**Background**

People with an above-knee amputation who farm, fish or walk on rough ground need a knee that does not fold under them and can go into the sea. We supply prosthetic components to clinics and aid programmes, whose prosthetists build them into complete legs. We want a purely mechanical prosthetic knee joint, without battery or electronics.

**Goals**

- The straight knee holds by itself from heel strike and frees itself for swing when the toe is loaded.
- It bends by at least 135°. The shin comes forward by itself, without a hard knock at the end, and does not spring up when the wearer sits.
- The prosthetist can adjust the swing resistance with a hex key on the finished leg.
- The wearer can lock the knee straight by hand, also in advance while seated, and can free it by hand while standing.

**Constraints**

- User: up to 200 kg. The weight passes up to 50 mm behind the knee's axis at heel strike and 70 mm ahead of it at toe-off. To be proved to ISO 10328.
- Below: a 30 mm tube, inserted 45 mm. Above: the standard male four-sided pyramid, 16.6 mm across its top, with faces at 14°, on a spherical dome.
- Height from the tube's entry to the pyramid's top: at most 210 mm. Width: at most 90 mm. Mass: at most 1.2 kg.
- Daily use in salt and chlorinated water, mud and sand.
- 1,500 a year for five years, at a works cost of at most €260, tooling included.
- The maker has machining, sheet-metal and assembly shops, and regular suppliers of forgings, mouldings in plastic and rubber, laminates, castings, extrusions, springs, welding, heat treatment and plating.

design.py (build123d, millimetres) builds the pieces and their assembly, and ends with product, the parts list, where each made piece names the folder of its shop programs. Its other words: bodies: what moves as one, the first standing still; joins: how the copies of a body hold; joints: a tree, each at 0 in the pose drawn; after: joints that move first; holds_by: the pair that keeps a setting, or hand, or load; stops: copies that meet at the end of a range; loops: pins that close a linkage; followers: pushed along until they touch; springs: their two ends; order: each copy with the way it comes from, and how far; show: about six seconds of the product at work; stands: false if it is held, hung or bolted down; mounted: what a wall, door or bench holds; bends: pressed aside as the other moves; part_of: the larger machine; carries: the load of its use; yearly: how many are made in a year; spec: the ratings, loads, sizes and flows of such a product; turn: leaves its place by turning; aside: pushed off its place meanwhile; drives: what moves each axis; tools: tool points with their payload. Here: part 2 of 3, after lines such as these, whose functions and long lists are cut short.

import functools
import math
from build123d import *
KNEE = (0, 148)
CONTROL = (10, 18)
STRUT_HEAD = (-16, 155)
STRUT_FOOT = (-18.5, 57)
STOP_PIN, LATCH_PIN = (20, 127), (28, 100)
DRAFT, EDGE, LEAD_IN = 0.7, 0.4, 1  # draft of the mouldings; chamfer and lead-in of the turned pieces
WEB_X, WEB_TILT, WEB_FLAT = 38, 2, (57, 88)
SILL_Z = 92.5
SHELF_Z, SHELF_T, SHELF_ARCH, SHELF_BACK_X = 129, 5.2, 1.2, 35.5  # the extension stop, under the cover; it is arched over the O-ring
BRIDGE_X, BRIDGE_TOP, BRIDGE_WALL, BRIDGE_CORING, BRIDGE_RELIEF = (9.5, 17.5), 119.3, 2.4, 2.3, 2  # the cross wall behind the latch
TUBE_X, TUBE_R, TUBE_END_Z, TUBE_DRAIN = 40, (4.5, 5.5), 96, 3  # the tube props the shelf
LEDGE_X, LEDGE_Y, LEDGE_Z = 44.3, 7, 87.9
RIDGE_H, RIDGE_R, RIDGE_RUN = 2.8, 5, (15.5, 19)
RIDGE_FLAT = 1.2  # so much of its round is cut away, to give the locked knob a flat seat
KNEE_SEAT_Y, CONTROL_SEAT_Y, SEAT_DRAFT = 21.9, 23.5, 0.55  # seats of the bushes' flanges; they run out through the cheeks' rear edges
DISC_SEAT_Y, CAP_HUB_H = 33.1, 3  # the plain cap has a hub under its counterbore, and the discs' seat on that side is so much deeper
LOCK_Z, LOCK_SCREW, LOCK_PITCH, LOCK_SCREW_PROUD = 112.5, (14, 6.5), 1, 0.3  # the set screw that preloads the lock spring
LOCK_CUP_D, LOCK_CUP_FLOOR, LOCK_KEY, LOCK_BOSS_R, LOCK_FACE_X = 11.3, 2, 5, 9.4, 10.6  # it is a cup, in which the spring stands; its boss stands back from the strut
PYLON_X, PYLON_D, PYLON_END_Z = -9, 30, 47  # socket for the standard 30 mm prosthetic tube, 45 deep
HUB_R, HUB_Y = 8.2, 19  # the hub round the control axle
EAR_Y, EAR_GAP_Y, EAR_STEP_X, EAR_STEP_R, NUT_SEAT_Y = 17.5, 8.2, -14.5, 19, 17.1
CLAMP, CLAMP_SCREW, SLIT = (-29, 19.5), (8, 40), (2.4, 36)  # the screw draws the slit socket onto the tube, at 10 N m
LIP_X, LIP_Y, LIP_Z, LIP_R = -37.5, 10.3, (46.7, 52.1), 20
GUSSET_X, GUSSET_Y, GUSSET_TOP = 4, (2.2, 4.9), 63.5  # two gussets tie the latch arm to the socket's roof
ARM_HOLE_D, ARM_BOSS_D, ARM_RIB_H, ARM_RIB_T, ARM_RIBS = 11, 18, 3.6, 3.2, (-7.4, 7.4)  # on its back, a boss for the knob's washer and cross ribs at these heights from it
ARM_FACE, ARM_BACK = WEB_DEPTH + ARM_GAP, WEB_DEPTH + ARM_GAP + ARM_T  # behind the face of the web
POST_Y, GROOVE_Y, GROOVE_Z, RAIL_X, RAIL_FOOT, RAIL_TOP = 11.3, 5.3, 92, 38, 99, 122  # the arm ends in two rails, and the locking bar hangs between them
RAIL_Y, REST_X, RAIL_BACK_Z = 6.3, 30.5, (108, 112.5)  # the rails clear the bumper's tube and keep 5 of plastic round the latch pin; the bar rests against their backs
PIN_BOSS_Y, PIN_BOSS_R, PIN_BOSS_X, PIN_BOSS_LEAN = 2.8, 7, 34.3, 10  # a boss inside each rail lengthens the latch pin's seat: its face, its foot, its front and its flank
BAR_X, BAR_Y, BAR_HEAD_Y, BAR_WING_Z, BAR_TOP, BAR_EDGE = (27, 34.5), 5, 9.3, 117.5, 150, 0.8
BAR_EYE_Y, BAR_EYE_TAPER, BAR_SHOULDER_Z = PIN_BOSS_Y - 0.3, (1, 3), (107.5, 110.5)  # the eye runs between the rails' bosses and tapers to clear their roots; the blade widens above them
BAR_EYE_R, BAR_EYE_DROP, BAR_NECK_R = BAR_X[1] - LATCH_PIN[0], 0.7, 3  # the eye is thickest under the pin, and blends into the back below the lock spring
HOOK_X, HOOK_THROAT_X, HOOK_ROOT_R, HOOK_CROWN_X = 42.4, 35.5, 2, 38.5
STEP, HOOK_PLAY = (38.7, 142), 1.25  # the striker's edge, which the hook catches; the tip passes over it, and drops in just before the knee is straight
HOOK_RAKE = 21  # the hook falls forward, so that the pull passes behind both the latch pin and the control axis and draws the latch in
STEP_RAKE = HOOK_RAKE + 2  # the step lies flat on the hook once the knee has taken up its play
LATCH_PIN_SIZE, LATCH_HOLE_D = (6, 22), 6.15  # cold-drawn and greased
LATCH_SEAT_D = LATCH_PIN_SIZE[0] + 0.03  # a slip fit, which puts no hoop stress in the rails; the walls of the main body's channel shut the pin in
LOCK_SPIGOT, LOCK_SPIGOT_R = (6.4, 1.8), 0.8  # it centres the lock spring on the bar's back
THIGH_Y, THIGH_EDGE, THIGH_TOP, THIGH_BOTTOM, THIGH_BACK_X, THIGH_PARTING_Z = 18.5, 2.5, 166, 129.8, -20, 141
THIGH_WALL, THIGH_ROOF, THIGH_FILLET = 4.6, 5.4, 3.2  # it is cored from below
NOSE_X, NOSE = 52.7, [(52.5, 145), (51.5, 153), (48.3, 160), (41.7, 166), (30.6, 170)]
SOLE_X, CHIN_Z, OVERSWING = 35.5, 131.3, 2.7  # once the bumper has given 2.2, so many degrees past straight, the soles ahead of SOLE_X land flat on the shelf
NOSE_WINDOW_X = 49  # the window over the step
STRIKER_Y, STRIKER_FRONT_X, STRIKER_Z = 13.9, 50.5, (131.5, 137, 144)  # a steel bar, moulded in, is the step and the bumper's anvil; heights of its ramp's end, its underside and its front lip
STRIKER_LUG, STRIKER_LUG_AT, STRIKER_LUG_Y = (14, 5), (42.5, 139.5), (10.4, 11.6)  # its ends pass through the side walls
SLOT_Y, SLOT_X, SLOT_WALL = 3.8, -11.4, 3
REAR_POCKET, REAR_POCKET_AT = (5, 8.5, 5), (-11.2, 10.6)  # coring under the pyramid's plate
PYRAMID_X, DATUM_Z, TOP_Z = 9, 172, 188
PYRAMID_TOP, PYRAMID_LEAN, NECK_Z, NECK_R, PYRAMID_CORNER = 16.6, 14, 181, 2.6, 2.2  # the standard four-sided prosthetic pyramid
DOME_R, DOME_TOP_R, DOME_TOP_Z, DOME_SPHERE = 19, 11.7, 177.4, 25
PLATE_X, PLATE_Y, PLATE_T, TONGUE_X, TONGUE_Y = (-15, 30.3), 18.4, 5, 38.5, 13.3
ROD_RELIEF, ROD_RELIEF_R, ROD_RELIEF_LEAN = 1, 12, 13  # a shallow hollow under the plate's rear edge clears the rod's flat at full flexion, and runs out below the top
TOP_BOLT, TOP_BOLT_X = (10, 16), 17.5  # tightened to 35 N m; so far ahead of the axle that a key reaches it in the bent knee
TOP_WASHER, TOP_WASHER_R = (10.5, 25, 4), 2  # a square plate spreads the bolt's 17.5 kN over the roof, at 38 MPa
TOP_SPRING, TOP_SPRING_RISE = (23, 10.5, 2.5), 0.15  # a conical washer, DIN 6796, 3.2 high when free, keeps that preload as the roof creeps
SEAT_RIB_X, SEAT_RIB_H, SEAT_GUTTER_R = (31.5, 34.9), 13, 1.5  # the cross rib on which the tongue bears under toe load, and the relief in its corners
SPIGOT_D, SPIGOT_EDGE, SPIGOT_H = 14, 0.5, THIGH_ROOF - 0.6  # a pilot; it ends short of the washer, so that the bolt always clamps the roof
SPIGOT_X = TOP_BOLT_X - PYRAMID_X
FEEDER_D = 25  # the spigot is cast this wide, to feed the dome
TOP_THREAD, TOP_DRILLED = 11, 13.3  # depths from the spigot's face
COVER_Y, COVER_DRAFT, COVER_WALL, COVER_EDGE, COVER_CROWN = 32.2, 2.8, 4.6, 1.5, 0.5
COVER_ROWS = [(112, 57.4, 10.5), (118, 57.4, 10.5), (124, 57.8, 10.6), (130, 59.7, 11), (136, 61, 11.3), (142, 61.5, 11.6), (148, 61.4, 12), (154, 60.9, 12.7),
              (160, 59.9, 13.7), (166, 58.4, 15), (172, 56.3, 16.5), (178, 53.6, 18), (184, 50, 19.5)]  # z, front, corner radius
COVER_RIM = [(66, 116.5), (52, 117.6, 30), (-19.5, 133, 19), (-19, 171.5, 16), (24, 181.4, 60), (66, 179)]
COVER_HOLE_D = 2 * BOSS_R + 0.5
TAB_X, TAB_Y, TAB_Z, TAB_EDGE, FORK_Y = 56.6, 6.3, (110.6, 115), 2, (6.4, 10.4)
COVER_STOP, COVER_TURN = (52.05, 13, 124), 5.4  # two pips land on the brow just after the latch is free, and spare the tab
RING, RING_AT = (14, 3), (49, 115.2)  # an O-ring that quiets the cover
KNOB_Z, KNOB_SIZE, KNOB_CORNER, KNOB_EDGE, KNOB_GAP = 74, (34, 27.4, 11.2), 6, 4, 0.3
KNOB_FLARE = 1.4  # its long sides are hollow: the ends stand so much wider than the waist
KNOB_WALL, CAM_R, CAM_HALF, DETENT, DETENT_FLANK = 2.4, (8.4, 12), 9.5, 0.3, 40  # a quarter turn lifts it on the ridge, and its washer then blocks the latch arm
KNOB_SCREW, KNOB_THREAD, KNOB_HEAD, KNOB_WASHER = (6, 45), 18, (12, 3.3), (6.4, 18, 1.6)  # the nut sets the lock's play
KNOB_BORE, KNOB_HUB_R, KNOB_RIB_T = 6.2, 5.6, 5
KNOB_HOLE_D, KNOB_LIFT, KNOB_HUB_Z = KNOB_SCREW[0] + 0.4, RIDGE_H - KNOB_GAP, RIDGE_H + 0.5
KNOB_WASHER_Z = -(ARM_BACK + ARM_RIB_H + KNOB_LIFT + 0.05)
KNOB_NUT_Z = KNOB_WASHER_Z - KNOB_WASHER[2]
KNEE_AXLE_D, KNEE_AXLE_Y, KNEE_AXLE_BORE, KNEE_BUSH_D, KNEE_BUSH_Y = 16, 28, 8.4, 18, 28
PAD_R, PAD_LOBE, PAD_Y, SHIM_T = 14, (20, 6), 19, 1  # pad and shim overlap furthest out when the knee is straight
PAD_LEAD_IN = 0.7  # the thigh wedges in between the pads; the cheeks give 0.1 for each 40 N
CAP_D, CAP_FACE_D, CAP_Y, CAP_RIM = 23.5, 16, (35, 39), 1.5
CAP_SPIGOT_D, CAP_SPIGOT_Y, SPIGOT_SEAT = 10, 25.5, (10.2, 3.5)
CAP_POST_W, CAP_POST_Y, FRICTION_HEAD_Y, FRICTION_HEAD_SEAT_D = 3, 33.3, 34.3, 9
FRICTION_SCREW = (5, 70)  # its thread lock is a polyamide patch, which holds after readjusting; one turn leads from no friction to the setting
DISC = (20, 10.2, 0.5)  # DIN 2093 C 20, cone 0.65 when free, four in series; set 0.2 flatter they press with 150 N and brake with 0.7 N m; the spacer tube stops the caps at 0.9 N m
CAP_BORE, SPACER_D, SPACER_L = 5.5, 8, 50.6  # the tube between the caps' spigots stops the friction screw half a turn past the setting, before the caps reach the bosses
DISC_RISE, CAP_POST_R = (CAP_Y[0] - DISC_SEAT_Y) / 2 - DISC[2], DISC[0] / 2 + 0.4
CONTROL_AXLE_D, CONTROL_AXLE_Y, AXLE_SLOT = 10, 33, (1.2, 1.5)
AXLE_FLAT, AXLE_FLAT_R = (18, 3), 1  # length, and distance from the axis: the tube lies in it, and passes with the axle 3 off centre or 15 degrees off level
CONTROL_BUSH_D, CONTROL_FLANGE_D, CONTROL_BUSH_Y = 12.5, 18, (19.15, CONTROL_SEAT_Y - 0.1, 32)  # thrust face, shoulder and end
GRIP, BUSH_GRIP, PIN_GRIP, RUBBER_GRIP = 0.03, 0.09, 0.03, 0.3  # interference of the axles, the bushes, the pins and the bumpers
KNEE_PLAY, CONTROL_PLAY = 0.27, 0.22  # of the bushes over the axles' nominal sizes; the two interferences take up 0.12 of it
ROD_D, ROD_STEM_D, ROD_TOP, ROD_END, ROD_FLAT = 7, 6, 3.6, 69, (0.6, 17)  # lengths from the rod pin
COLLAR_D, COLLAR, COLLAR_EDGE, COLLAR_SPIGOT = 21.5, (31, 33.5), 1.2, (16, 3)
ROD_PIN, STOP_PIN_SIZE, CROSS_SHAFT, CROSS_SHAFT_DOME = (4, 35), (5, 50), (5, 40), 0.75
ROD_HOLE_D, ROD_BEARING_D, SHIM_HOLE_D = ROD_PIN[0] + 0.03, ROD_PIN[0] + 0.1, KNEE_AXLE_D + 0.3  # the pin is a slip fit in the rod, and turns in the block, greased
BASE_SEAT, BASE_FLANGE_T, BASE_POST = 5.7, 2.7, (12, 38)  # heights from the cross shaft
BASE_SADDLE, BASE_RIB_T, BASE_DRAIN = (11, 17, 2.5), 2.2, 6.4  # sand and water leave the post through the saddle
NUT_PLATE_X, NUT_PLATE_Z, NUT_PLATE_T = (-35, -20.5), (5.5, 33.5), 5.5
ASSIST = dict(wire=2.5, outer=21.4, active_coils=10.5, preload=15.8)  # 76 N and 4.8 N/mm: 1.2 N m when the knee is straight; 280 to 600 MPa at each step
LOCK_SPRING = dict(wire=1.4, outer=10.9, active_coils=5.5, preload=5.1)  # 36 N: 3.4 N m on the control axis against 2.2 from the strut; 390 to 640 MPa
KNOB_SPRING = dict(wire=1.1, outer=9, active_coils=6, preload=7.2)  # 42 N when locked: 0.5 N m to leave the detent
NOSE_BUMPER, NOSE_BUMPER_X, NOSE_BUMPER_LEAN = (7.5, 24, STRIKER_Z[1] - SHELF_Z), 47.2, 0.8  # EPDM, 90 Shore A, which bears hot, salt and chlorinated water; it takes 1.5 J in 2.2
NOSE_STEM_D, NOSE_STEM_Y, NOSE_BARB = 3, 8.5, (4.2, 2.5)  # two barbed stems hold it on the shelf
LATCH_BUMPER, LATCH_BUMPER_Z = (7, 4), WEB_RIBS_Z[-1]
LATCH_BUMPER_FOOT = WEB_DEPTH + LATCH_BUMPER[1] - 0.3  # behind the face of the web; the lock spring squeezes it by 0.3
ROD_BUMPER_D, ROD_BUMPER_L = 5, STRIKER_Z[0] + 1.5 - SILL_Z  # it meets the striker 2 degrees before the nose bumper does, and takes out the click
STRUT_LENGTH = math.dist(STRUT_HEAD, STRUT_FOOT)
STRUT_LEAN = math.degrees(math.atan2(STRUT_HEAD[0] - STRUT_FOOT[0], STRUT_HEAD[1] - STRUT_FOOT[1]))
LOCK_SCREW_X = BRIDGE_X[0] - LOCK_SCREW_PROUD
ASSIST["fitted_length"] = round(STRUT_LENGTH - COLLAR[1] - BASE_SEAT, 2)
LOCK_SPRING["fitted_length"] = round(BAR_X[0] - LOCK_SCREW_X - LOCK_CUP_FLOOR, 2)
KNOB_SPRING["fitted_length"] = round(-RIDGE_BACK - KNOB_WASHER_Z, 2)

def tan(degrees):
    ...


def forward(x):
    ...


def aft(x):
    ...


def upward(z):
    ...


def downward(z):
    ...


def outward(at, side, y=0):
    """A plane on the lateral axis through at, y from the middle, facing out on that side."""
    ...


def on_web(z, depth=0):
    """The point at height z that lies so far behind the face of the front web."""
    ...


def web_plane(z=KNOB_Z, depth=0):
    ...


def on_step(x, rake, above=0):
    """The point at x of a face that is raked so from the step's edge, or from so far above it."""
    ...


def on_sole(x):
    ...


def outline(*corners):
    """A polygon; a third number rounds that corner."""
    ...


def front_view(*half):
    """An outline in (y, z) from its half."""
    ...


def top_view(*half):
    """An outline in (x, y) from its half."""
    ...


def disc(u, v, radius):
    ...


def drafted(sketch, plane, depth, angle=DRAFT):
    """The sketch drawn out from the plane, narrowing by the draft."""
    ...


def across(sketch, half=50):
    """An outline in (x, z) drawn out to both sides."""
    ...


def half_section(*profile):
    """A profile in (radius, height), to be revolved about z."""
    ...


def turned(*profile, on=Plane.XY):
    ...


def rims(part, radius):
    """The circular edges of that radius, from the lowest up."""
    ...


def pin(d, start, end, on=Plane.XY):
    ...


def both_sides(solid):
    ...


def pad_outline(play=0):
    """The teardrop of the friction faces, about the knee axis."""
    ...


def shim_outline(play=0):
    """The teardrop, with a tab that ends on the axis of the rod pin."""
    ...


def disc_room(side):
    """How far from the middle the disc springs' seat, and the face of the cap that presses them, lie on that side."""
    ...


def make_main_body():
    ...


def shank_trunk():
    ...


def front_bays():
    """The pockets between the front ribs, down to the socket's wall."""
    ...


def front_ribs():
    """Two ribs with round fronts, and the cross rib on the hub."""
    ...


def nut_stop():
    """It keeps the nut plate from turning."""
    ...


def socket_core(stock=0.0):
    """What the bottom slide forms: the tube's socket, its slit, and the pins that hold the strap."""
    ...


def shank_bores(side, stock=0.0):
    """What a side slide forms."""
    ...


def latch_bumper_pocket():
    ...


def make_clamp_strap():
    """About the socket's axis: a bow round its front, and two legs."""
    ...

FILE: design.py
@functools.cache
def shank_moulding(stock=0.0):
    lip = front_view((LIP_Y, LIP_Z[0], 2.2), (LIP_Y, LIP_Z[1], 2.2))  # it runs on over the socket's roof
    plate = on_web(GUSSET_TOP, ARM_BACK)[0]
    gusset = outline((GUSSET_X, LIP_Z[1]), (plate + 0.5, LIP_Z[1]), (plate + 0.5, GUSSET_TOP))
    with BuildPart() as rear_lip:
        add(drafted(lip, forward(LIP_X), on_web(LIP_Z[1], ARM_BACK - 0.4)[0] - LIP_X, -SEAT_DRAFT))
        add(drafted(disc(LIP_X + LIP_R, 0, LIP_R) + top_view((LIP_X + LIP_R, LIP_R), (WEB_X, LIP_R)), upward(0), KNOB_Z, 0), mode=Mode.INTERSECT)
        fillet([e for e in rear_lip.edges() if (e @ 0).X < LIP_X + 5 > (e @ 1).X], 2)
    with BuildPart() as body:
        add(shank_trunk())
        add(rear_lip.part)
        add(front_bays(), mode=Mode.SUBTRACT)
        add(front_ribs())
        add(both_sides(across(gusset) & drafted(outline((GUSSET_Y[0], LIP_Z[1]), (GUSSET_Y[1], LIP_Z[1]), (GUSSET_Y[1], KNOB_Z), (GUSSET_Y[0], KNOB_Z)), aft(plate + 1), 30)))
        add(drafted(top_view((PIN_BOSS_X, RAIL_Y - 0.1), (RAIL_X + 1, RAIL_Y)), upward(GROOVE_Z), RAIL_TOP, 0), mode=Mode.SUBTRACT)
        add(both_sides(pin(2 * HUB_R - 1.2, HUB_Y - 2, HUB_Y, outward(CONTROL, 1))))
        add(nut_stop())
        add(pin(ARM_HOLE_D, CONTROL[0], WEB_X, forward(0).shift_origin((0, 0, KNOB_Z + 0.4))), mode=Mode.SUBTRACT)
        add(latch_bumper_pocket(), mode=Mode.SUBTRACT)
        add(socket_core(stock), mode=Mode.SUBTRACT)
        add(shank_bores(1, stock) + shank_bores(-1, stock), mode=Mode.SUBTRACT)
        add(Pos(PYLON_X, 0, 0) * make_clamp_strap(), mode=Mode.SUBTRACT)
    return body.part


def make_shank_body():
    with BuildPart() as body:
        add(shank_moulding())
        add(across(disc(*LATCH_PIN, LATCH_SEAT_D / 2)), mode=Mode.SUBTRACT)
    return body.part


# ================================================================ thigh block
def thigh_outline():
    r = math.dist(KNEE, (THIGH_BACK_X, THIGH_PARTING_Z))
    chin, tip = (math.sqrt(r ** 2 - (KNEE[1] - CHIN_Z) ** 2), CHIN_Z), (NOSE_X, on_sole(NOSE_X)[1])
    with BuildSketch() as sketch:
        with BuildLine():
            ThreePointArc((THIGH_BACK_X, THIGH_PARTING_Z), (KNEE[0], KNEE[1] - r), chin)
            Polyline(chin, on_sole(SOLE_X - 1), tip, NOSE[0])
            Spline(*NOSE, tangents=((-0.013, 1), (-1, 0.1)))
            Polyline(NOSE[-1], (NOSE[-1][0] - 0.1, THIGH_TOP), (PLATE_X[0] + 0.5, THIGH_TOP), (THIGH_BACK_X + 0.25, 160), (THIGH_BACK_X, THIGH_PARTING_Z))
        make_face()
        fillet(sketch.vertices().sort_by_distance((*tip, 0))[0], THIGH_EDGE + 0.5)
        fillet(sketch.vertices().sort_by_distance((THIGH_BACK_X, 160, 0))[0], THIGH_EDGE + 0.5)
        fillet(sketch.vertices().sort_by_distance((THIGH_BACK_X, THIGH_PARTING_Z, 0))[0], 10)
        fillet(sketch.vertices().sort_by_distance((*chin, 0))[0], 5)
    return sketch.sketch


def thigh_hollow():
    """What the core forms from below: room for the top bolt, the latch and the bumper."""
    low, roof = THIGH_BOTTOM - 6, THIGH_TOP - THIGH_ROOF
    inner = THIGH_Y - THIGH_WALL + 0.3
    under_pin, ledge = STRUT_HEAD[1] - 4.5, STRUT_HEAD[1] + 2.5
    rib_bottom = THIGH_TOP - SEAT_RIB_H
    profile = outline((THIGH_BACK_X - 5, low), (THIGH_BACK_X - 5, THIGH_PARTING_Z), (THIGH_BACK_X + 4, THIGH_PARTING_Z), (THIGH_BACK_X + 4.2, under_pin), (STRUT_HEAD[0] + 4, under_pin),
                      (STRUT_HEAD[0] + 4.1, ledge), (-7, ledge), (-6.9, roof), (SEAT_RIB_X[0] - 0.1, roof, 1.3), (SEAT_RIB_X[0] + 0.1, rib_bottom),
                      (STEP[0], rib_bottom), (STEP[0], STRIKER_Z[1]), (NOSE_X + 5, STRIKER_Z[1]), (NOSE_X + 5, low))
    plan = top_view((-30, inner), (NOSE_X + 10, inner))
    housing = top_view((THIGH_BACK_X - 6, SLOT_Y + SLOT_WALL + 0.3), (SLOT_X + SLOT_WALL, SLOT_Y + SLOT_WALL + 0.3, 1.5))
    with BuildPart() as hollow:
        add(drafted(plan, upward(low), 45) & across(profile))
        fillet([e for e in hollow.edges().group_by(Axis.Z)[-1] if abs(e.center().Y) > 1], 1.2)
        add(drafted(housing, downward(roof + 1), roof + 1 - THIGH_PARTING_Z), mode=Mode.SUBTRACT)
    return hollow.part


def step_window(top):
    """The window in the nose, down to the striker."""
    floor = STRIKER_LUG_AT[1]
    plan = top_view((30, THIGH_Y - THIGH_WALL + 0.45), (NOSE_WINDOW_X + 0.45, THIGH_Y - THIGH_WALL + 0.45, THIGH_FILLET))
    return drafted(plan, downward(top), top - floor) & across(outline((SEAT_RIB_X[1] - 0.9, top), (SEAT_RIB_X[1] + 0.4, floor), (NOSE_X, floor), (NOSE_X, top)))


def thigh_windows():
    """What the cavity forms from above: the rod's slot, the window over the step and the seat of the pyramid's tongue."""
    top, y = THIGH_TOP + 8, TONGUE_Y + 0.1
    with BuildSketch() as pocket:
        with Locations(REAR_POCKET_AT):
            RectangleRounded(*REAR_POCKET[:2], 1.2)
    seat = front_view((y - 3 * SEAT_GUTTER_R, THIGH_TOP), (y - SEAT_GUTTER_R, THIGH_TOP - SEAT_GUTTER_R, SEAT_GUTTER_R), (y, THIGH_TOP - SEAT_GUTTER_R, SEAT_GUTTER_R * 0.75), (y + 0.1, top))
    return [drafted(top_view((THIGH_BACK_X - 5, SLOT_Y + 0.3), (SLOT_X + 0.3, SLOT_Y + 0.3)), downward(top), top - THIGH_PARTING_Z + 1),
            step_window(top),
            drafted(seat, forward(PLATE_X[1] - 2), TONGUE_X - PLATE_X[1], 0),
            *both_sides(drafted(pocket.sketch, downward(THIGH_TOP + 1), REAR_POCKET[2] + 1)),
            pin(SPIGOT_D + 0.25, THIGH_TOP - THIGH_ROOF - 0.5, top, Plane.XY.shift_origin((TOP_BOLT_X, 0, 0)))]


def thigh_bores(side, stock=0.0):
    """What a side slide forms: the holes, and the recess that keys the shim."""
    recess = drafted(shim_outline(0.15), outward(KNEE, -1, PAD_Y - SHIM_T), 2, 0)
    return [pin(KNEE_AXLE_D - 2 * stock, THIGH_Y - THIGH_WALL - 1, THIGH_Y + 1, outward(KNEE, side)),
            pin(ROD_BEARING_D - 2 * stock, SLOT_Y - 1, THIGH_Y + 1, outward(STRUT_HEAD, side)),
            recess.mirror(Plane.XZ) if side > 0 else recess]


@functools.cache
def thigh_moulding(stock=0.0):
    with BuildPart() as block:
        add(across(thigh_outline(), THIGH_Y))
        rim = [e for e in block.edges() if abs(e.center().Y) > 1 and not (e.center().Z > THIGH_TOP - 0.1 and e.center().X < NOSE[-1][0] + 0.1)]
        fillet(rim, THIGH_EDGE)
        add(thigh_hollow(), mode=Mode.SUBTRACT)
        add(thigh_windows(), mode=Mode.SUBTRACT)
        add(thigh_bores(1, stock) + thigh_bores(-1, stock), mode=Mode.SUBTRACT)
        add(make_striker(), mode=Mode.SUBTRACT)
    return block.part


def make_thigh_block():
    return thigh_moulding()


# ================================================================ cover
def cover_loft(wall=0.0):
    """The cover's outside, or with wall its inside: a U in plan, lofted up an arc about the knee axis."""
    sections, back = [], COVER_RIM[2][0] - 4
    for k, (z, front, corner) in enumerate(COVER_ROWS):
        before, after = COVER_ROWS[max(k - 1, 0)], COVER_ROWS[min(k + 1, len(COVER_ROWS) - 1)]
        front -= wall * math.hypot(1, (after[1] - before[1]) / (after[0] - before[0]))
        corner -= wall
        rear = Vector(back - wall, COVER_Y - wall - (back - wall) * tan(COVER_DRAFT), z)
        flank = Vector(front - COVER_CROWN - 1.15 * corner, COVER_Y - wall - (front - COVER_CROWN - 1.15 * corner) * tan(COVER_DRAFT), z)
        face = Vector(front - COVER_CROWN, flank.Y - corner, z)
        half = [Edge.make_line(rear, flank), Edge.make_spline([flank, face], [(flank - rear).normalized(), Vector(2 * COVER_CROWN / face.Y, -1, 0).normalized()])]
        other = [e.mirror(Plane.XZ) for e in half]
        sections.append(Wire([*half, Edge.make_three_point_arc(face, (front, 0, z), (face.X, -face.Y, z)), *other, Edge.make_line(rear, (rear.X, -rear.Y, z))]))
    return Solid.make_loft(sections)


def cover_tab():
    tip, neck = RAIL_X + 0.02, RING_AT[0] - RING[1] / 2 - 0.1
    plan = top_view((TAB_X + 0.2, TAB_Y - 0.2, 2), (neck, TAB_Y), (neck - 0.5, FORK_Y[1] - 0.6, 1), (tip, FORK_Y[1], 1), (tip, FORK_Y[0], 1), (TUBE_X + 3, FORK_Y[0] - 0.6, 5), (neck + 2.2, 2.5, 2))
    profile = outline((tip - 1, TAB_Z[0]), (TAB_X, TAB_Z[0] + 0.25, 2), (TAB_X + 0.1, TAB_Z[1] + 4.5), (TAB_X - 3.4, TAB_Z[1] + 4.5), (TAB_X - 3.4, TAB_Z[1] + 0.2, 1), (tip - 1, TAB_Z[1]))
    lip = COVER_RIM[1][1] - 0.2
    face = front_view((TAB_Y + 0.05, TAB_Z[0] + 0.05, TAB_EDGE), (TAB_Y + 0.05, lip, TAB_EDGE), (TAB_Y + TAB_EDGE + 0.5, lip), (TAB_Y + TAB_EDGE + 0.5, lip + 1.5))
    with BuildPart() as tab:
        add(drafted(plan, upward(TAB_Z[0] - 1), 12, 0) & across(profile))
        add(drafted(front_view((FORK_Y[1], TAB_Z[0] - 1), (FORK_Y[1], TAB_Z[1])) - face, forward(RING_AT[0] + RING[1] - 0.8), 12, 0), mode=Mode.SUBTRACT)
        add(drafted(face & front_view((FORK_Y[1], TAB_Z[1]), (FORK_Y[1], lip + 2)), forward(TAB_X - 2.8), 2.2, 0))
    return tab.part


def ring_seat():
    """An arch on the tab, behind the lip. The O-ring is stretched over both, and lies between a rib and the fork."""
    r, z = RING[0] / 2 + 0.4, RING_AT[1]
    arch = (disc(0, z, r) & front_view((TAB_Y - 0.3, TAB_Z[1] - 1), (TAB_Y - 0.3, z + r + 1))) - disc(0, z, r - 3.4)
    rib, root = front_view((1, z + r - 1), (1, z + r + 2)), TAB_X - 2.8
    return drafted(arch, aft(root), root - RING_AT[0] + 0.7) + drafted(rib, aft(root), root - RING_AT[0] - RING[1] / 2 + 0.2)


@functools.cache
def make_cover():
    rim = (Plane.XZ * outline(*COVER_RIM)).wire()
    with BuildPart() as cover:
        add(cover_loft())
        add(cover_loft(COVER_WALL), mode=Mode.SUBTRACT)
        add(across(outline(*COVER_RIM)), mode=Mode.INTERSECT)
        fillet([e for e in cover.edges() if (e.length > 10 or abs((e @ 0).Y - (e @ 1).Y) < 0.99 * e.length)
                and all(rim.distance_to((p.X, 0, p.Z)) < 0.01 for p in (e @ 0, e @ 0.5, e @ 1))], COVER_EDGE)
        add([cover_tab(), ring_seat(), *both_sides(turned((0, 0), (1.5, 0, 0.5), (1.9, 2.5), (0, 2.5), on=Plane(COVER_STOP, z_dir=(1, 0, 0))))])
        add(across(disc(*KNEE, COVER_HOLE_D / 2)), mode=Mode.SUBTRACT)
    return cover.part

# ================================================================ knob (z along its screw, from the face of the web; y up)
def knob_hollow():
    w, h, t = KNOB_SIZE
    with BuildSketch() as pockets:
        RectangleRounded(w - 2 * KNOB_WALL, h - 2 * KNOB_WALL, KNOB_CORNER - KNOB_WALL)
    ends = drafted(pockets.sketch, upward(0), t - 3.5, 1.5) - turned((0, -1), (CAM_R[1], -1), (CAM_R[1] + 0.2, t), (0, t)) - drafted(top_view((-6, h), (6, h)), upward(-1), t + 1, 0)
    ring = turned((0, -1), (CAM_R[0], -1), (CAM_R[0] - 0.2, t - 3.5), (KNOB_HUB_R + 0.1, t - 3.5), (KNOB_HUB_R - 0.1, KNOB_HUB_Z), (0, KNOB_HUB_Z))
    ribs = drafted(top_view((-w, KNOB_RIB_T / 2), (w, KNOB_RIB_T / 2)), upward(KNOB_HUB_Z), t, -1.5)
    return [ends, ring - ribs]


def knob_relief():
    """The upper left corner passes over the ledge, which ends the clockwise quarter turn both ways"""
    w, h, t = KNOB_SIZE
    over, end = LEDGE_X - on_web(LEDGE_Z)[0] + 0.5, -LEDGE_Y - 0.1
    ramp = outline((end - 0.05, 0), (end, over - KNOB_LIFT + DETENT), (h / 2, over + 0.2), (h, over + 0.2), (h, 0))
    return drafted(ramp, forward(-w), w, 0) - turned((0, -1), (h / 2 - 0.8, -1), (h / 2 - 0.6, t), (0, t))


def knob_skin():
    w, h, t = KNOB_SIZE
    hollow = (w ** 2 / 4 + KNOB_FLARE ** 2) / (2 * KNOB_FLARE)
    with BuildPart() as skin:
        with BuildSketch(Plane.XY.offset(KNOB_GAP)) as plan:
            Rectangle(w, h + 4 * KNOB_FLARE)
            with GridLocations(0, h + 2 * hollow, 1, 2):
                Circle(hollow, mode=Mode.SUBTRACT)
            fillet(plan.vertices(), KNOB_CORNER)
        extrude(amount=t - KNOB_GAP, taper=1.5)
        fillet(skin.edges().group_by(Axis.Z)[-1], KNOB_EDGE)
    return skin.part


@functools.cache
def make_knob():
    (w, h, t), bore = KNOB_SIZE, KNOB_BORE
    crest = math.sqrt(RIDGE_R ** 2 - (RIDGE_R - RIDGE_FLAT) ** 2)
    rise = KNOB_LIFT + 0.3  # so the edges of the ridge's crest touch the cam
    cam = (CAM_HALF ** 2 + rise ** 2) / (2 * rise)
    detent = front_view((crest + 0.1 + 2 * DETENT / tan(DETENT_FLANK), KNOB_GAP - DETENT), (crest + 0.1, KNOB_GAP + DETENT))
    with BuildPart() as knob:
        add(knob_skin())
        add(knob_hollow(), mode=Mode.SUBTRACT)
        with Locations((0, 0, KNOB_GAP + rise - cam)):  # the cam: a hollow that straddles the ridge
            Cylinder(cam, 2 * h, rotation=(90, 0, 0), mode=Mode.SUBTRACT)
        add(drafted(detent, forward(-w), 2 * w, 0), mode=Mode.SUBTRACT)  # it keeps the knob locked
        add(knob_relief(), mode=Mode.SUBTRACT)
        add(turned((0, 0), (bore / 2, 0), (bore / 2, t - (KNOB_HEAD[0] + 0.6 - bore) / 2), (KNOB_HEAD[0] / 2 + 0.15, t - 0.15), (KNOB_HEAD[0] / 2 + 0.15, t), (0, t)), mode=Mode.SUBTRACT)
    return knob.part


# ================================================================ castings
@functools.cache
def pyramid_casting(stock=0.0):
    """About its own axis, the seat at z = 0. With stock on the seat, the spigot is cast wider, as the feeder."""
    x0, x1, spigot = PLATE_X[0] - PYRAMID_X, PLATE_X[1] - PYRAMID_X, (FEEDER_D if stock else SPIGOT_D) / 2
    datum, dome_top, neck, top = (z - THIGH_TOP for z in (DATUM_Z, DOME_TOP_Z, NECK_Z, TOP_Z))
    foot, waist = datum - PLATE_T, PYRAMID_TOP - 2 * (top - neck) * tan(PYRAMID_LEAN)
    plan = top_view((x0, PLATE_Y - 2.5), (x0 + 2.5, PLATE_Y), (x1, PLATE_Y, 1), (x1, TONGUE_Y, 0.8), (TONGUE_X - PYRAMID_X, TONGUE_Y, 2))
    with BuildPart() as head:
        for z in (dome_top - 1, neck):
            with BuildSketch(Plane.XY.offset(z)):
                RectangleRounded(waist, waist, PYRAMID_CORNER)
        with BuildSketch(Plane.XY.offset(top)):
            RectangleRounded(PYRAMID_TOP, PYRAMID_TOP, PYRAMID_CORNER)
        loft(ruled=True)
        fillet(head.edges().group_by(Axis.Z)[-1], 0.8)
    with BuildPart() as dome:
        with BuildSketch(Plane.XZ):
            with BuildLine():
                Polyline((DOME_TOP_R, dome_top), (0, dome_top), (0, 1), (DOME_R + foot, 1), (DOME_R + foot, PLATE_T))
                RadiusArc((DOME_R + foot, PLATE_T), (DOME_R, datum), 1.5 * foot)
                RadiusArc((DOME_R, datum), (DOME_TOP_R, dome_top), -DOME_SPHERE)
            make_face()
        revolve(axis=Axis.Z)
        Box(50, 2 * PLATE_Y, 50, mode=Mode.INTERSECT)
    with BuildPart() as pyramid:
        add(drafted(plan, upward(-stock), PLATE_T + stock, 0))
        chamfer(pyramid.edges().group_by(Axis.Z)[-1], 0.5)
        with Locations(Pos(x0 + ROD_RELIEF, 0, 0) * Rot(0, -ROD_RELIEF_LEAN, 0) * Pos(-ROD_RELIEF_R, 0, 0)):
            Cylinder(ROD_RELIEF_R, 4 * PLATE_T, rotation=(0, 0, 180), mode=Mode.SUBTRACT)
        add([dome.part, head.part])
        for z in (neck, dome_top):
            fillet([e for e in pyramid.edges() if e.length < waist and abs((e @ 0).Z - z) + abs((e @ 1).Z - z) < 0.01], NECK_R)
        add(turned((0, 1), (spigot, 1), (spigot, SPIGOT_EDGE - SPIGOT_H - stock), (spigot - SPIGOT_EDGE, -SPIGOT_H - stock), (0, -SPIGOT_H - stock), on=Plane.XY.shift_origin((SPIGOT_X, 0, 0))))
        if stock:
            fillet(rims(pyramid.part, spigot).filter_by(lambda edge: edge.center().Z > -2 * stock), stock)
    return pyramid.part


def make_pyramid():
    d, tap_drill = TOP_BOLT[0], TOP_BOLT[0] - 1.5
    thread, drilled = TOP_THREAD - SPIGOT_H, TOP_DRILLED - SPIGOT_H
    with BuildPart() as pyramid:
        add(pyramid_casting())
        add(turned((0, -SPIGOT_H), (d / 2, -SPIGOT_H), (d / 2, thread), (tap_drill / 2, thread), (tap_drill / 2, drilled), (0, drilled), on=Plane.XY.shift_origin((SPIGOT_X, 0, 0))), mode=Mode.SUBTRACT)
    return pyramid.part


@functools.cache
def make_striker():
    """In the product's frame. Its back is the ramp that swings the bar aside, its top the step; the bumpers meet its underside."""
    (x, z), (ramp_end, under, lip), (root, inner) = STEP, STRIKER_Z, STRIKER_LUG_Y
    section = outline((x, z, 0.4), (x, ramp_end, 1), (x + 2.8, ramp_end, 0.6), (x + 4, under, 1), (STRIKER_FRONT_X, under), (STRIKER_FRONT_X, lip, 0.8),
                      (NOSE_WINDOW_X - 2, lip, 0.8), (*on_step(HOOK_X + 2.5, STEP_RAKE), 1.5))
    with BuildPart() as striker:
        for side in (1, -1):
            with BuildSketch(outward(STRIKER_LUG_AT, side, root - 0.2)):
                SlotOverall(*STRIKER_LUG)
            extrude(amount=THIGH_Y - root + 0.2)
        add(drafted(top_view((x - 10, inner), (x, inner, inner - root)), upward(ramp_end), lip - ramp_end, 0), mode=Mode.SUBTRACT)
        add(across(section, STRIKER_Y))
    return striker.part


def locking_bar_casting():
    """About the latch pin. A blade between the rails, with a narrow eye, and a wider head whose wings rest on their backs."""
    (back, front), (x, z), spigot, height = BAR_X, LATCH_PIN, LOCK_SPIGOT[0] / 2, LOCK_SPIGOT[1]
    tip, throat = on_step(HOOK_X, HOOK_RAKE, HOOK_PLAY), on_step(HOOK_THROAT_X, HOOK_RAKE, HOOK_PLAY)
    head = outline((back, BAR_WING_Z), (REST_X, BAR_WING_Z, 1), (REST_X, RAIL_TOP + 1, 0.8), (front, RAIL_TOP + 4, 3), (front, SHELF_Z + 1, 8), (HOOK_THROAT_X, SHELF_Z + 6, 8), (*throat, HOOK_ROOT_R),
                   (*tip, 0.4), (HOOK_X, tip[1] + 2.5, 2), (HOOK_CROWN_X, BAR_TOP, 1.5), (back + 5.5, BAR_TOP, 1.5), (back, BAR_TOP - 7, 8))
    eye = z - BAR_EYE_DROP
    with BuildSketch() as blade:
        add([disc(x, eye, BAR_EYE_R), outline((back, eye), (front, eye), (front, SHELF_Z - 1), (back, SHELF_Z - 1))])
        fillet(blade.vertices().sort_by_distance((back, eye + BAR_EYE_R, 0))[0], BAR_NECK_R)
    widths = front_view((BAR_EYE_Y - BAR_EYE_TAPER[0], GROOVE_Z), (BAR_EYE_Y, GROOVE_Z + BAR_EYE_TAPER[1], 3), (BAR_EYE_Y, BAR_SHOULDER_Z[0], 2), (BAR_Y, BAR_SHOULDER_Z[1], 2), (BAR_Y, SHELF_Z))
    with BuildPart() as bar:
        add(across(blade.sketch) & drafted(widths, forward(0), RAIL_X, 0))
        fillet([e for e in bar.edges().filter_by(Axis.X, reverse=True) if abs(e.center().Y) > 1 and e.center().Z < SHELF_Z - 2], BAR_EDGE)
        add(across(head, BAR_HEAD_Y))
        add(turned((0, -1), (spigot + LOCK_SPIGOT_R + 0.01, -1), (spigot + LOCK_SPIGOT_R + 0.01, 0), (spigot, 0, LOCK_SPIGOT_R), (spigot, height, 0.6), (0, height), on=Plane((back, 0, LOCK_Z), z_dir=(-1, 0, 0))))
    return Pos(-x, 0, -z) * bar.part


def make_locking_bar():
    with BuildPart() as bar:
        add(locking_bar_casting())
        with Locations(Plane.XZ):
            Hole(LATCH_HOLE_D / 2)
    return bar.part


def nut_plate_casting():
    """About the clamp screw; it lies on z = 0."""
    (x0, x1), (z0, z1) = (x - CLAMP[0] for x in NUT_PLATE_X), (z - CLAMP[1] for z in NUT_PLATE_Z)
    with BuildPart() as plate:
        add(drafted(outline((x0, -z0, 11), (x1, -z0, 2), (x1, -z1, 2), (x0, -z1, 4)), upward(0), NUT_PLATE_T, 0))
        fillet(plate.edges().group_by(Axis.Z)[-1], 1.5)
    return plate.part


def make_nut_plate():
    with BuildPart() as plate:
        add(nut_plate_casting())
        Cylinder(CLAMP_SCREW[0] / 2, 3 * NUT_PLATE_T, mode=Mode.SUBTRACT)
    return plate.part


# ================================================================ turned pieces (z along the axis; 0 is the knee's middle)
def make_knee_axle():
    r, y, (seat_d, seat_depth) = (KNEE_AXLE_D + GRIP) / 2, KNEE_AXLE_Y, SPIGOT_SEAT
    with BuildPart() as axle:
        revolve(half_section((0, -y), (r - EDGE, -y), (r, LEAD_IN - y), (r, y - LEAD_IN), (r - EDGE, y), (0, y)), Axis.Z)
        with Locations(upward(y), downward(-y)):
            CounterBoreHole(KNEE_AXLE_BORE / 2, seat_d / 2, seat_depth)
        chamfer(rims(axle.part, seat_d / 2).filter_by(lambda edge: abs(edge.center().Z) > y - EDGE), EDGE)
    return axle.part


def make_control_axle():
    r, y = (CONTROL_AXLE_D + GRIP) / 2, CONTROL_AXLE_Y
    with BuildPart() as axle:
        Cylinder(r, 2 * y)
        chamfer(rims(axle.part, r), EDGE)
        add(across(top_view((-2 * r, AXLE_FLAT[0] / 2), (-AXLE_FLAT[1], AXLE_FLAT[0] / 2, AXLE_FLAT_R))), mode=Mode.SUBTRACT)
        with Locations((0, 0, -y)):  # the slot clocks the flat
            Box(4 * r, AXLE_SLOT[0], 2 * AXLE_SLOT[1], mode=Mode.SUBTRACT)
    return axle.part


def cap_section():
    r, spigot, (back, face) = CAP_D / 2, CAP_SPIGOT_D / 2, CAP_Y
    return half_section((0, face), (CAP_FACE_D / 2, face), (r, back + CAP_RIM), (r, back), (spigot, back), (spigot, CAP_SPIGOT_Y + EDGE), (spigot - EDGE, CAP_SPIGOT_Y), (0, CAP_SPIGOT_Y))


def make_plain_cap():
    with BuildPart() as cap:
        revolve(cap_section(), Axis.Z)
        with BuildSketch(upward(CAP_Y[0])):
            Circle(DISC[0] / 2)
        extrude(amount=-CAP_HUB_H)
        with Locations(upward(CAP_Y[1])):
            CounterBoreHole(CAP_BORE / 2, FRICTION_HEAD_SEAT_D / 2, CAP_Y[1] - FRICTION_HEAD_Y)
    return cap.part


def make_tapped_cap():
    with BuildPart() as cap:
        revolve(half_section((CAP_POST_R, CAP_POST_Y), (CAP_D / 2, CAP_POST_Y), (CAP_D / 2, CAP_Y[0]), (CAP_POST_R, CAP_Y[0])), Axis.Z)
        Box(CAP_D, CAP_POST_W, 2 * CAP_Y[1], align=(Align.MIN, Align.CENTER, Align.CENTER), mode=Mode.INTERSECT)  # the post that stops it turning
        revolve(cap_section(), Axis.Z)
        with Locations(upward(CAP_Y[1])):
            Hole(FRICTION_SCREW[0] / 2)
    return cap.part


def make_spacer_tube():
    """Its end toward the plain cap on z = 0."""
    bore, r, edge = CAP_BORE / 2, SPACER_D / 2, EDGE / 2
    return turned((bore, 0), (r - edge, 0), (r, edge), (r, SPACER_L - edge), (r - edge, SPACER_L), (bore, SPACER_L))


def make_lock_set_screw():
    """Its back on z = 0; the key passes through the floor of the cup."""
    r, length = LOCK_SCREW[0] / 2, LOCK_SCREW[1]
    with BuildPart() as screw:
        revolve(half_section((0, 0), (r, 0), (r, length), (LOCK_CUP_D / 2, length), (LOCK_CUP_D / 2, LOCK_CUP_FLOOR), (0, LOCK_CUP_FLOOR)), Axis.Z)
        chamfer(rims(screw.part, r), 0.6 * LOCK_PITCH)
        with BuildSketch():
            RegularPolygon(LOCK_KEY / 2 + 0.05, 6, major_radius=False)
        extrude(amount=length, mode=Mode.SUBTRACT)
    return screw.part


def make_control_bush():
    bore, seat, flange = (CONTROL_AXLE_D + CONTROL_PLAY) / 2, (CONTROL_BUSH_D + BUSH_GRIP) / 2, CONTROL_FLANGE_D / 2
    face, shoulder, end = CONTROL_BUSH_Y
    with BuildPart() as bush:
        revolve(half_section((bore, face), (flange, face), (flange, shoulder), (seat, shoulder), (seat, end - LEAD_IN), (seat - EDGE / 2, end), (bore, end)), Axis.Z)
        chamfer(rims(bush.part, bore), EDGE)
    return bush.part


def make_guide_rod():
    """Its pin hole at the origin, along y; the rod points down."""
    r, stem, (depth, length) = ROD_D / 2, ROD_STEM_D / 2, ROD_FLAT
    with BuildPart() as rod:
        revolve(half_section((0, ROD_TOP), (r, ROD_TOP), (r, -COLLAR[0]), (stem, -COLLAR[0]), (stem, LEAD_IN - ROD_END), (stem - EDGE, -ROD_END), (0, -ROD_END)), Axis.Z)
        chamfer(rims(rod.part, r)[-1], LEAD_IN)
        with Locations((depth - r, 0, -length)):
            Box(r, ROD_D, ROD_END, align=(Align.MAX, Align.CENTER, Align.MIN), mode=Mode.SUBTRACT)
        with Locations(Plane.XZ):
            Hole(ROD_HOLE_D / 2)
    return rod.part


def make_spring_collar():
    """z = 0 lies against the rod's shoulder; the spigot centres the spring."""
    r, bore, spigot, seat = COLLAR_D / 2, (ROD_STEM_D - PIN_GRIP) / 2, COLLAR_SPIGOT[0] / 2, COLLAR[0] - COLLAR[1]
    end = seat - COLLAR_SPIGOT[1]
    with BuildPart() as collar:
        revolve(half_section((bore, 0), (r, 0), (r, seat), (spigot, seat), (spigot, end), (bore, end)), Axis.Z)
        chamfer(rims(collar.part, r)[-1], COLLAR_EDGE)
        chamfer(rims(collar.part, spigot)[0], EDGE)
        chamfer(rims(collar.part, bore)[-1], EDGE / 2)
    return collar.part


# ================================================================ small mouldings, sheet and rubber
def make_knee_bush():
    """A sleeve whose flange is the brake's pad; the back of the pad slopes as its seat does."""
    bore, seat = (KNEE_AXLE_D + KNEE_PLAY) / 2, (KNEE_BUSH_D + BUSH_GRIP) / 2
    with BuildPart() as bush:
        add(drafted(pad_outline(), upward(PAD_Y), KNEE_SEAT_Y + 0.5 - PAD_Y, 1))
        chamfer(bush.edges().group_by(Axis.Z)[0], PAD_LEAD_IN)
        split(bisect_by=upward(KNEE_SEAT_Y).rotated((0, SEAT_DRAFT, 0)), keep=Keep.BOTTOM)
        revolve(half_section((0, PAD_Y + 1), (seat, PAD_Y + 1), (seat, KNEE_BUSH_Y - 0.6), (seat - 0.3, KNEE_BUSH_Y), (0, KNEE_BUSH_Y)), Axis.Z)
        with Locations(upward(KNEE_BUSH_Y)):
            Hole(bore)
    return bush.part


def make_spring_base():
    """Its groove on the cross shaft at the origin, along y."""
    d, height = BASE_POST
    depth, width, legs = BASE_SADDLE
    flange, bore = BASE_SEAT - BASE_FLANGE_T, ROD_STEM_D / 2 + 0.15
    groove = CROSS_SHAFT[0] / 2 + 0.1
    with BuildPart() as base:
        add(turned((COLLAR_D / 2, flange), (COLLAR_D / 2, BASE_SEAT), (d / 2 + 0.4, BASE_SEAT), (d / 2 - 0.1, height, 1), (bore + 1, height), (bore + 0.22, height - 1), (bore - 0.08, flange)))
        with BuildSketch(mode=Mode.PRIVATE) as ribs:  # they centre the spring
            with PolarLocations(COLLAR_SPIGOT[0] / 2 - 1.5, 4, 45):
                Rectangle(3, BASE_RIB_T)
        add(drafted(ribs.sketch, upward(BASE_SEAT), height - BASE_SEAT - 3))
        add(both_sides(drafted(outline((-depth / 2, BASE_DRAIN / 2, 1), (depth / 2, BASE_DRAIN / 2, 1), (depth / 2, width / 2, 1), (-depth / 2, width / 2, 1)), downward(flange), flange + legs, 2)))
        add(across(disc(0, -0.1, groove) + outline((-groove, -0.1), (groove, -0.1), (groove + 0.5, -legs - 1), (-groove - 0.5, -legs - 1))), mode=Mode.SUBTRACT)
    return base.part


def make_friction_shim():
    with BuildPart() as shim:
        extrude(shim_outline(), SHIM_T)
        Cylinder(SHIM_HOLE_D / 2, 3 * SHIM_T, mode=Mode.SUBTRACT)
    return shim.part


def make_top_washer():
    bore, side, thickness = TOP_WASHER
    with BuildPart() as plate:
        with BuildSketch():
            RectangleRounded(side, side, TOP_WASHER_R)
            Circle(bore / 2, mode=Mode.SUBTRACT)
        extrude(amount=thickness)
    return plate.part


def make_nose_bumper():
    """It stands on z = 0, and its back leans away from the striker's ramp."""
    (w, l, h), r, (barb, tip) = NOSE_BUMPER, NOSE_STEM_D / 2, NOSE_BARB
    with BuildPart() as bumper:
        add(across(outline((-w / 2, 0), (w / 2, 0), (w / 2 - NOSE_BUMPER_LEAN / 2, h, 0.6), (NOSE_BUMPER_LEAN - w / 2, h, 0.6)), l / 2))
        with BuildSketch():
            RectangleRounded(w + 0.2, l, 1.5)
        extrude(amount=h, taper=1, mode=Mode.INTERSECT)
        add(both_sides(turned((0, 1), (r, 1), (r, -SHELF_T), (barb / 2, -SHELF_T), (barb / 2, -SHELF_T - 0.5), (r - 0.4, -SHELF_T - tip), (0, -SHELF_T - tip), on=Plane.XY.shift_origin((0, NOSE_STEM_Y, 0)))))
    return bumper.part


def make_latch_bumper():
    with BuildPart() as bumper:
        with BuildSketch():
            Circle(LATCH_BUMPER[0] / 2)
        extrude(amount=LATCH_BUMPER[1])
    return bumper.part


def make_rod_bumper():
    with BuildPart() as bumper:
        with BuildSketch():
            Circle(ROD_BUMPER_D / 2)
        extrude(amount=ROD_BUMPER_L)
    return bumper.part


def coil(spring):
    with BuildPart() as envelope:
        with BuildSketch():
            Circle(spring["outer"] / 2)
            Circle(spring["outer"] / 2 - spring["wire"], mode=Mode.SUBTRACT)
        extrude(amount=spring["fitted_length"])
    return envelope.part


def make_assist_spring():
    return coil(ASSIST)


def make_lock_spring():
    return coil(LOCK_SPRING)


def make_knob_spring():
    return coil(KNOB_SPRING)


# ================================================================ bought parts
def socket_screw(d, length, head, key, key_depth):
    """head: its profile from the shank outward and up."""
    top = head[-1][1]
    with BuildPart() as screw:
        add(turned((0, -length), (d / 2 - 0.6, -length), (d / 2, -length + 0.6), *head, (0, top)))
        with BuildSketch(Plane.XY.offset(top)):
            RegularPolygon(key / 2, 6, major_radius=False)
        extrude(amount=-key_depth, mode=Mode.SUBTRACT)
    return screw.part


def button_screw(d, length, head_d, height, key):
    return socket_screw(d, length, [(d / 2, 0), (head_d / 2, 0), (head_d / 2, 0.15 * height), (0.41 * head_d, 0.7 * height, 0.45 * head_d), (0.21 * head_d, height)], key, 0.6 * height)


def washer(bore, outside, thickness):
    return turned((bore / 2, 0), (outside / 2, 0), (outside / 2, thickness), (bore / 2, thickness))


def dowel(d, length):
    edge = d / 10
    return turned((0, 0), (d / 2 - edge, 0), (d / 2, edge), (d / 2, length - edge), (d / 2 - edge, length), (0, length))


def make_cross_shaft():
    (d, length), dome = CROSS_SHAFT, CROSS_SHAFT_DOME
    with BuildPart() as shaft:
        Cylinder(d / 2, length + 2 * dome)
        fillet(rims(shaft.part, d / 2), 2 * dome)
    return shaft.part


def make_lock_nut():
    with BuildPart() as nut:
        with BuildSketch():
            RegularPolygon(5, 6, major_radius=False)
        extrude(amount=5.2)
        add(turned((0, 5.2), (4.7, 5.2), (4, 7), (0, 7)))
        Cylinder(KNOB_SCREW[0] / 2, 20, mode=Mode.SUBTRACT)
    return nut.part


def coned(outside, bore, t, rise):
    """A disc spring that stands on its rim."""
    return turned((outside / 2, 0), (outside / 2, t), (bore / 2, t + rise), (bore / 2, rise))


def make_o_ring():
    with BuildPart() as ring:
        Torus((RING[0] + RING[1]) / 2, RING[1] / 2)
    return ring.part


if __name__ == "__main__":
    def lateral(at, side, y=0):
        return outward(at, side, y).location

    strut = Pos(STRUT_FOOT[0], 0, STRUT_FOOT[1]) * Rot(0, STRUT_LEAN, 0)
    knob = web_plane().location
    knee_bush, control_bush, shim, disc_spring = make_knee_bush(), make_control_bush(), make_friction_shim(), coned(*DISC, DISC_RISE)
    under_roof = Pos(TOP_BOLT_X, 0, THIGH_TOP - THIGH_ROOF) * Rot(180, 0, 0)
    head_r, head_h = KNOB_HEAD[0] / 2, KNOB_HEAD[1]
    assembly = Compound(children=[
        make_shank_body(),  # Shank body-1
        Pos(PYLON_X, 0, 0) * make_clamp_strap(),  # Clamp strap-1
        lateral(CONTROL, 1) * make_control_axle(),  # Control axle-1
        lateral(STRUT_FOOT, 1) * make_cross_shaft(),  # Cross shaft-1
        lateral(CLAMP, -1, EAR_Y) * button_screw(*CLAMP_SCREW, 14, 4.4, 5),  # Clamp screw-1
        lateral(CLAMP, 1, NUT_SEAT_Y) * make_nut_plate(),  # Nut plate-1
        Pos(LATCH_PIN[0], 0, LATCH_PIN[1]) * make_locking_bar(),  # Locking bar-1
        lateral(LATCH_PIN, 1, -LATCH_PIN_SIZE[1] / 2) * dowel(*LATCH_PIN_SIZE),  # Latch pin-1
        web_plane(LATCH_BUMPER_Z, LATCH_BUMPER_FOOT).location * make_latch_bumper(),  # Latch bumper-1
        make_main_body(),  # Main body-1
        *[lateral(CONTROL, side) * control_bush for side in (-1, 1)],  # Control bush
        *[lateral(KNEE, side) * knee_bush for side in (-1, 1)],  # Knee bush
        lateral(STOP_PIN, 1, -STOP_PIN_SIZE[1] / 2) * dowel(*STOP_PIN_SIZE),  # Stop pin-1
        Pos(TUBE_X, 0, SILL_Z) * make_rod_bumper(),  # Rod bumper-1
        Pos(NOSE_BUMPER_X, 0, SHELF_Z) * make_nose_bumper(),  # Nose bumper-1
        Pos(0, 0, LOCK_Z) * forward(LOCK_SCREW_X).location * make_lock_set_screw(),  # Lock set screw, thread lock-1
        Pos(0, 0, LOCK_Z) * aft(BAR_X[0]).location * make_lock_spring(),  # Lock spring-1
        *[lateral(KNEE, side, y) * Rot(flip, 0, 0) * disc_spring for side in (-1, 1) for y, flip in zip(disc_room(side), (0, 180))],  # Disc spring
        lateral(KNEE, -1) * make_plain_cap(),  # Plain cap-1
        lateral(KNEE, 1) * make_tapped_cap(),  # Tapped cap-1
        lateral(KNEE, 1, CAP_SPIGOT_Y - SPACER_L) * make_spacer_tube(),  # Spacer tube-1
        lateral(KNEE, -1, FRICTION_HEAD_Y) * socket_screw(*FRICTION_SCREW, [(2.5, 0), (4.25, 0), (4.25, 4.5), (3.85, 5)], 4, 2.7),  # Friction screw, thread lock-1
        make_thigh_block(),  # Thigh block-1
        make_striker(),  # Striker-1
        Pos(PYRAMID_X, 0, THIGH_TOP) * make_pyramid(),  # Pyramid-1
        under_roof * make_top_washer(),  # Top washer-1
        under_roof * Pos(0, 0, TOP_WASHER[2]) * coned(*TOP_SPRING, TOP_SPRING_RISE),  # Top spring washer-1
        under_roof * Pos(0, 0, TOP_WASHER[2] + TOP_SPRING[2] + TOP_SPRING_RISE) * button_screw(*TOP_BOLT, 17.5, 5.5, 6),  # Top bolt, thread lock-1
        lateral(KNEE, 1) * make_knee_axle(),  # Knee axle-1
        *[lateral(KNEE, -1, y) * shim for y in (PAD_Y - SHIM_T, -PAD_Y)],  # Friction shim
        lateral(STRUT_HEAD, 1, -ROD_PIN[1] / 2) * dowel(*ROD_PIN),  # Rod pin-1
        strut * Pos(0, 0, STRUT_LENGTH) * make_guide_rod(),  # Guide rod-1
        strut * Pos(0, 0, STRUT_LENGTH - COLLAR[0]) * make_spring_collar(),  # Spring collar-1
        strut * make_spring_base(),  # Spring base-1
        strut * Pos(0, 0, BASE_SEAT) * make_assist_spring(),  # Assist spring-1
        knob * make_knob(),  # Knob-1
        knob * Pos(0, 0, KNOB_SIZE[2]) * socket_screw(*KNOB_SCREW, [(KNOB_SCREW[0] / 2, -head_h), (head_r, -0.3), (head_r, 0)], 4, 2.5),  # Knob screw-1
        knob * Pos(0, 0, KNOB_WASHER_Z) * make_knob_spring(),  # Knob spring-1
        knob * Pos(0, 0, KNOB_NUT_Z) * washer(*KNOB_WASHER),  # Knob washer-1
        knob * Pos(0, 0, KNOB_NUT_Z) * Rot(180, 0, 0) * make_lock_nut(),  # Knob nut-1
        make_cover(),  # Cover-1
        Pos(0, 0, RING_AT[1]) * forward(RING_AT[0]).location * make_o_ring(),  # Cover ring-1
    ])


def made(folder, material, finish, **more):
    return {"folder": folder, "material": material, "finish": finish, **more}


def point(at, y=0):
    return [at[0], y, at[1]]


def along_strut(height):
    return [STRUT_FOOT[0] + height * math.sin(math.radians(STRUT_LEAN)), 0, STRUT_FOOT[1] + height * math.cos(math.radians(STRUT_LEAN))]

def along_knob(height):
    return list(web_plane().from_local_coords((0, 0, height)))


def put(copy, way, travel):
    return {"put": [copy], "from": way, "travel": travel}


def move(seconds, rock=0, bend=0, swing=0, turn=0):
    return {"move": {"control": rock, "knee": bend, "latch": swing, "knob.turn": turn}, "seconds": seconds}


def straighten(seconds, turn=0):
    """Over the last degrees the nose swings the bar back; then the bar snaps in."""
    return [move(time, 0, bend, swing, turn) for time, bend, swing in ((seconds, 22, 0), (0.15, 8, 4.3), (0.15, 0, 5.3), (0.1, 0, 0))]


UP, DOWN, FRONT, REAR, LEFT, RIGHT = [0, 0, 1], [0, 0, -1], [1, 0, 0], [-1, 0, 0], [0, 1, 0], [0, -1, 0]
STRUT_UP, STRUT_DOWN, KNOB_OUT, KNOB_IN = [tan(STRUT_LEAN), 0, 1], [-tan(STRUT_LEAN), 0, -1], [1, 0, -tan(WEB_TILT)], [-1, 0, tan(WEB_TILT)]
USER_KG, HEEL_X, TOE_X = 200, -50, 70  # the heaviest user, and where his weight passes the knee at heel strike and at toe-off
USER_NEWTONS = round(USER_KG * 9.81)
STAINLESS, ACETAL, RUBBER = "stainless steel 316", "acetal (POM)", "rubber EPDM"
SPRING_WIRE = STAINLESS  # hard-drawn spring wire, 1.4401 to EN 10270-3, for salt water
HARD_STAINLESS, HARD_HRC = "stainless steel 17-4 PH", 35
COMPOSITE = "PPS-GF40"
product = {
    "name": "All-terrain prosthetic knee joint",
    "yearly": 1500,
    "pieces": {
        "Shank body": made("shank_body", COMPOSITE, "black plastic"),
        "Main body": made("main_body", COMPOSITE, "black plastic",
                          threads=[{"male": False, "d": LOCK_SCREW[0], "pitch": LOCK_PITCH, "from": [LOCK_FACE_X, 0, LOCK_Z], "to": [BRIDGE_X[1] - BRIDGE_RELIEF, 0, LOCK_Z]}]),
        "Thigh block": made("thigh_block", COMPOSITE, "black plastic"),
        "Cover": made("cover", "ASA", "#131a96 plastic"),
        "Knob": made("knob", COMPOSITE, "black plastic"),
        "Spring base": made("spring_base", ACETAL, "black plastic"),
        "Knee bush": made("knee_bush", ACETAL, "black plastic"),
        "Control bush": made("control_bush", ACETAL, "white plastic"),
        "Pyramid": made("pyramid", HARD_STAINLESS, "stainless steel"),
        "Locking bar": made("locking_bar", HARD_STAINLESS, "stainless steel"),
        "Striker": made("striker", HARD_STAINLESS, "stainless steel"),
        "Nut plate": made("nut_plate", HARD_STAINLESS, "stainless steel"),
        "Knee axle": made("knee_axle", STAINLESS, "stainless steel"),
        "Control axle": made("control_axle", STAINLESS, "stainless steel"),  # from cold-drawn bar, yield 450 MPa; it works at 160 to 195
        "Guide rod": made("guide_rod", STAINLESS, "stainless steel"),
        "Spring collar": made("spring_collar", STAINLESS, "stainless steel"),
        "Plain cap": made("plain_cap", STAINLESS, "stainless steel"),
        "Tapped cap": made("tapped_cap", STAINLESS, "stainless steel"),
        "Spacer tube": made("spacer_tube", STAINLESS, "stainless steel"),
        "Lock set screw, thread lock": made("lock_set_screw", STAINLESS, "blackened steel",
                                            threads=[{"male": True, "d": LOCK_SCREW[0], "pitch": LOCK_PITCH, "from": [0, 0, 0], "to": [0, 0, LOCK_SCREW[1]]}]),
        "Clamp strap": made("clamp_strap", STAINLESS, "stainless steel"),
        "Top washer": made("top_washer", STAINLESS, "stainless steel"),
        "Friction shim": made("friction_shim", STAINLESS, "stainless steel"),
        "Assist spring": made("assist_spring", SPRING_WIRE, "stainless steel"),
        "Lock spring": made("lock_spring", SPRING_WIRE, "stainless steel"),
        "Knob spring": made("knob_spring", SPRING_WIRE, "stainless steel"),
        "Nose bumper": made("nose_bumper", RUBBER, "black rubber"),
        "Latch bumper": made("latch_bumper", RUBBER, "black rubber"),
        "Rod bumper": made("rod_bumper", RUBBER, "black rubber"),
        "Clamp screw": {"bought": "ISO7380 M8x40", "material": STAINLESS, "finish": "stainless steel"},
        "Friction screw, thread lock": {"bought": "ISO4762 M5x70", "material": STAINLESS, "finish": "stainless steel"},
        "Top bolt, thread lock": {"bought": "ISO7380 M10x16", "material": STAINLESS, "finish": "stainless steel"},
        "Top spring washer": {"bought": "DIN 6796 M10 conical spring washer 23 x 10.5 x 2.5", "material": "stainless spring steel 301", "finish": "stainless steel", "grams": 6.5},
        "Knob screw": {"bought": "DIN 7991 M6x45 countersunk socket screw", "material": STAINLESS, "finish": "stainless steel", "grams": 10,
                       "threads": [{"male": True, "d": KNOB_SCREW[0], "pitch": 1, "from": [0, 0, KNOB_THREAD - KNOB_SCREW[1]], "to": [0, 0, -KNOB_SCREW[1]]}]},
        "Knob washer": {"bought": "ISO 7093 M6 large washer", "material": STAINLESS, "finish": "stainless steel", "grams": 2.8},
        "Knob nut": {"bought": "ISO7040 M6", "material": STAINLESS, "finish": "stainless steel"},
        "Stop pin": {"bought": "ISO2338 5x50", "material": STAINLESS, "finish": "stainless steel"},
        "Latch pin": {"bought": "ISO2338 6x22", "material": STAINLESS, "finish": "stainless steel"},
        "Cross shaft": {"bought": "DIN 1472 half-length grooved pin 5 x 40 with domed ends", "material": STAINLESS, "finish": "stainless steel", "grams": 6.4},
        "Rod pin": {"bought": "ISO2338 4x35", "material": STAINLESS, "finish": "stainless steel"},
        "Disc spring": {"bought": "DIN 2093 C 20 disc spring 20 x 10.2 x 0.5, 250 N", "material": "stainless spring steel 301", "finish": "stainless steel", "grams": 0.9},
        "Cover ring": {"bought": "ORING 14x3", "material": RUBBER, "finish": "black rubber"},
    },
    "bodies": {
        "shank": ["Shank body-1", "Clamp strap-1", "Control axle-1", "Cross shaft-1", "Clamp screw-1", "Nut plate-1", "Latch bumper-1", "Latch pin-1"],
        "latch": ["Locking bar-1"],
        "main body": ["Main body-1", "Control bush-1", "Control bush-2", "Knee bush-1", "Knee bush-2", "Stop pin-1", "Rod bumper-1", "Nose bumper-1", "Lock set screw, thread lock-1",
                      "Disc spring-1", "Disc spring-2", "Disc spring-3", "Disc spring-4", "Plain cap-1", "Tapped cap-1", "Spacer tube-1", "Friction screw, thread lock-1"],
        "thigh": ["Thigh block-1", "Striker-1", "Pyramid-1", "Top washer-1", "Top spring washer-1", "Top bolt, thread lock-1", "Knee axle-1", "Friction shim-1", "Friction shim-2"],
        "rod": ["Guide rod-1", "Spring collar-1", "Rod pin-1"],
        "spring base": ["Spring base-1"],
        "knob": ["Knob-1", "Knob screw-1", "Knob washer-1", "Knob nut-1"],
        "cover": ["Cover-1", "Cover ring-1"],
    },
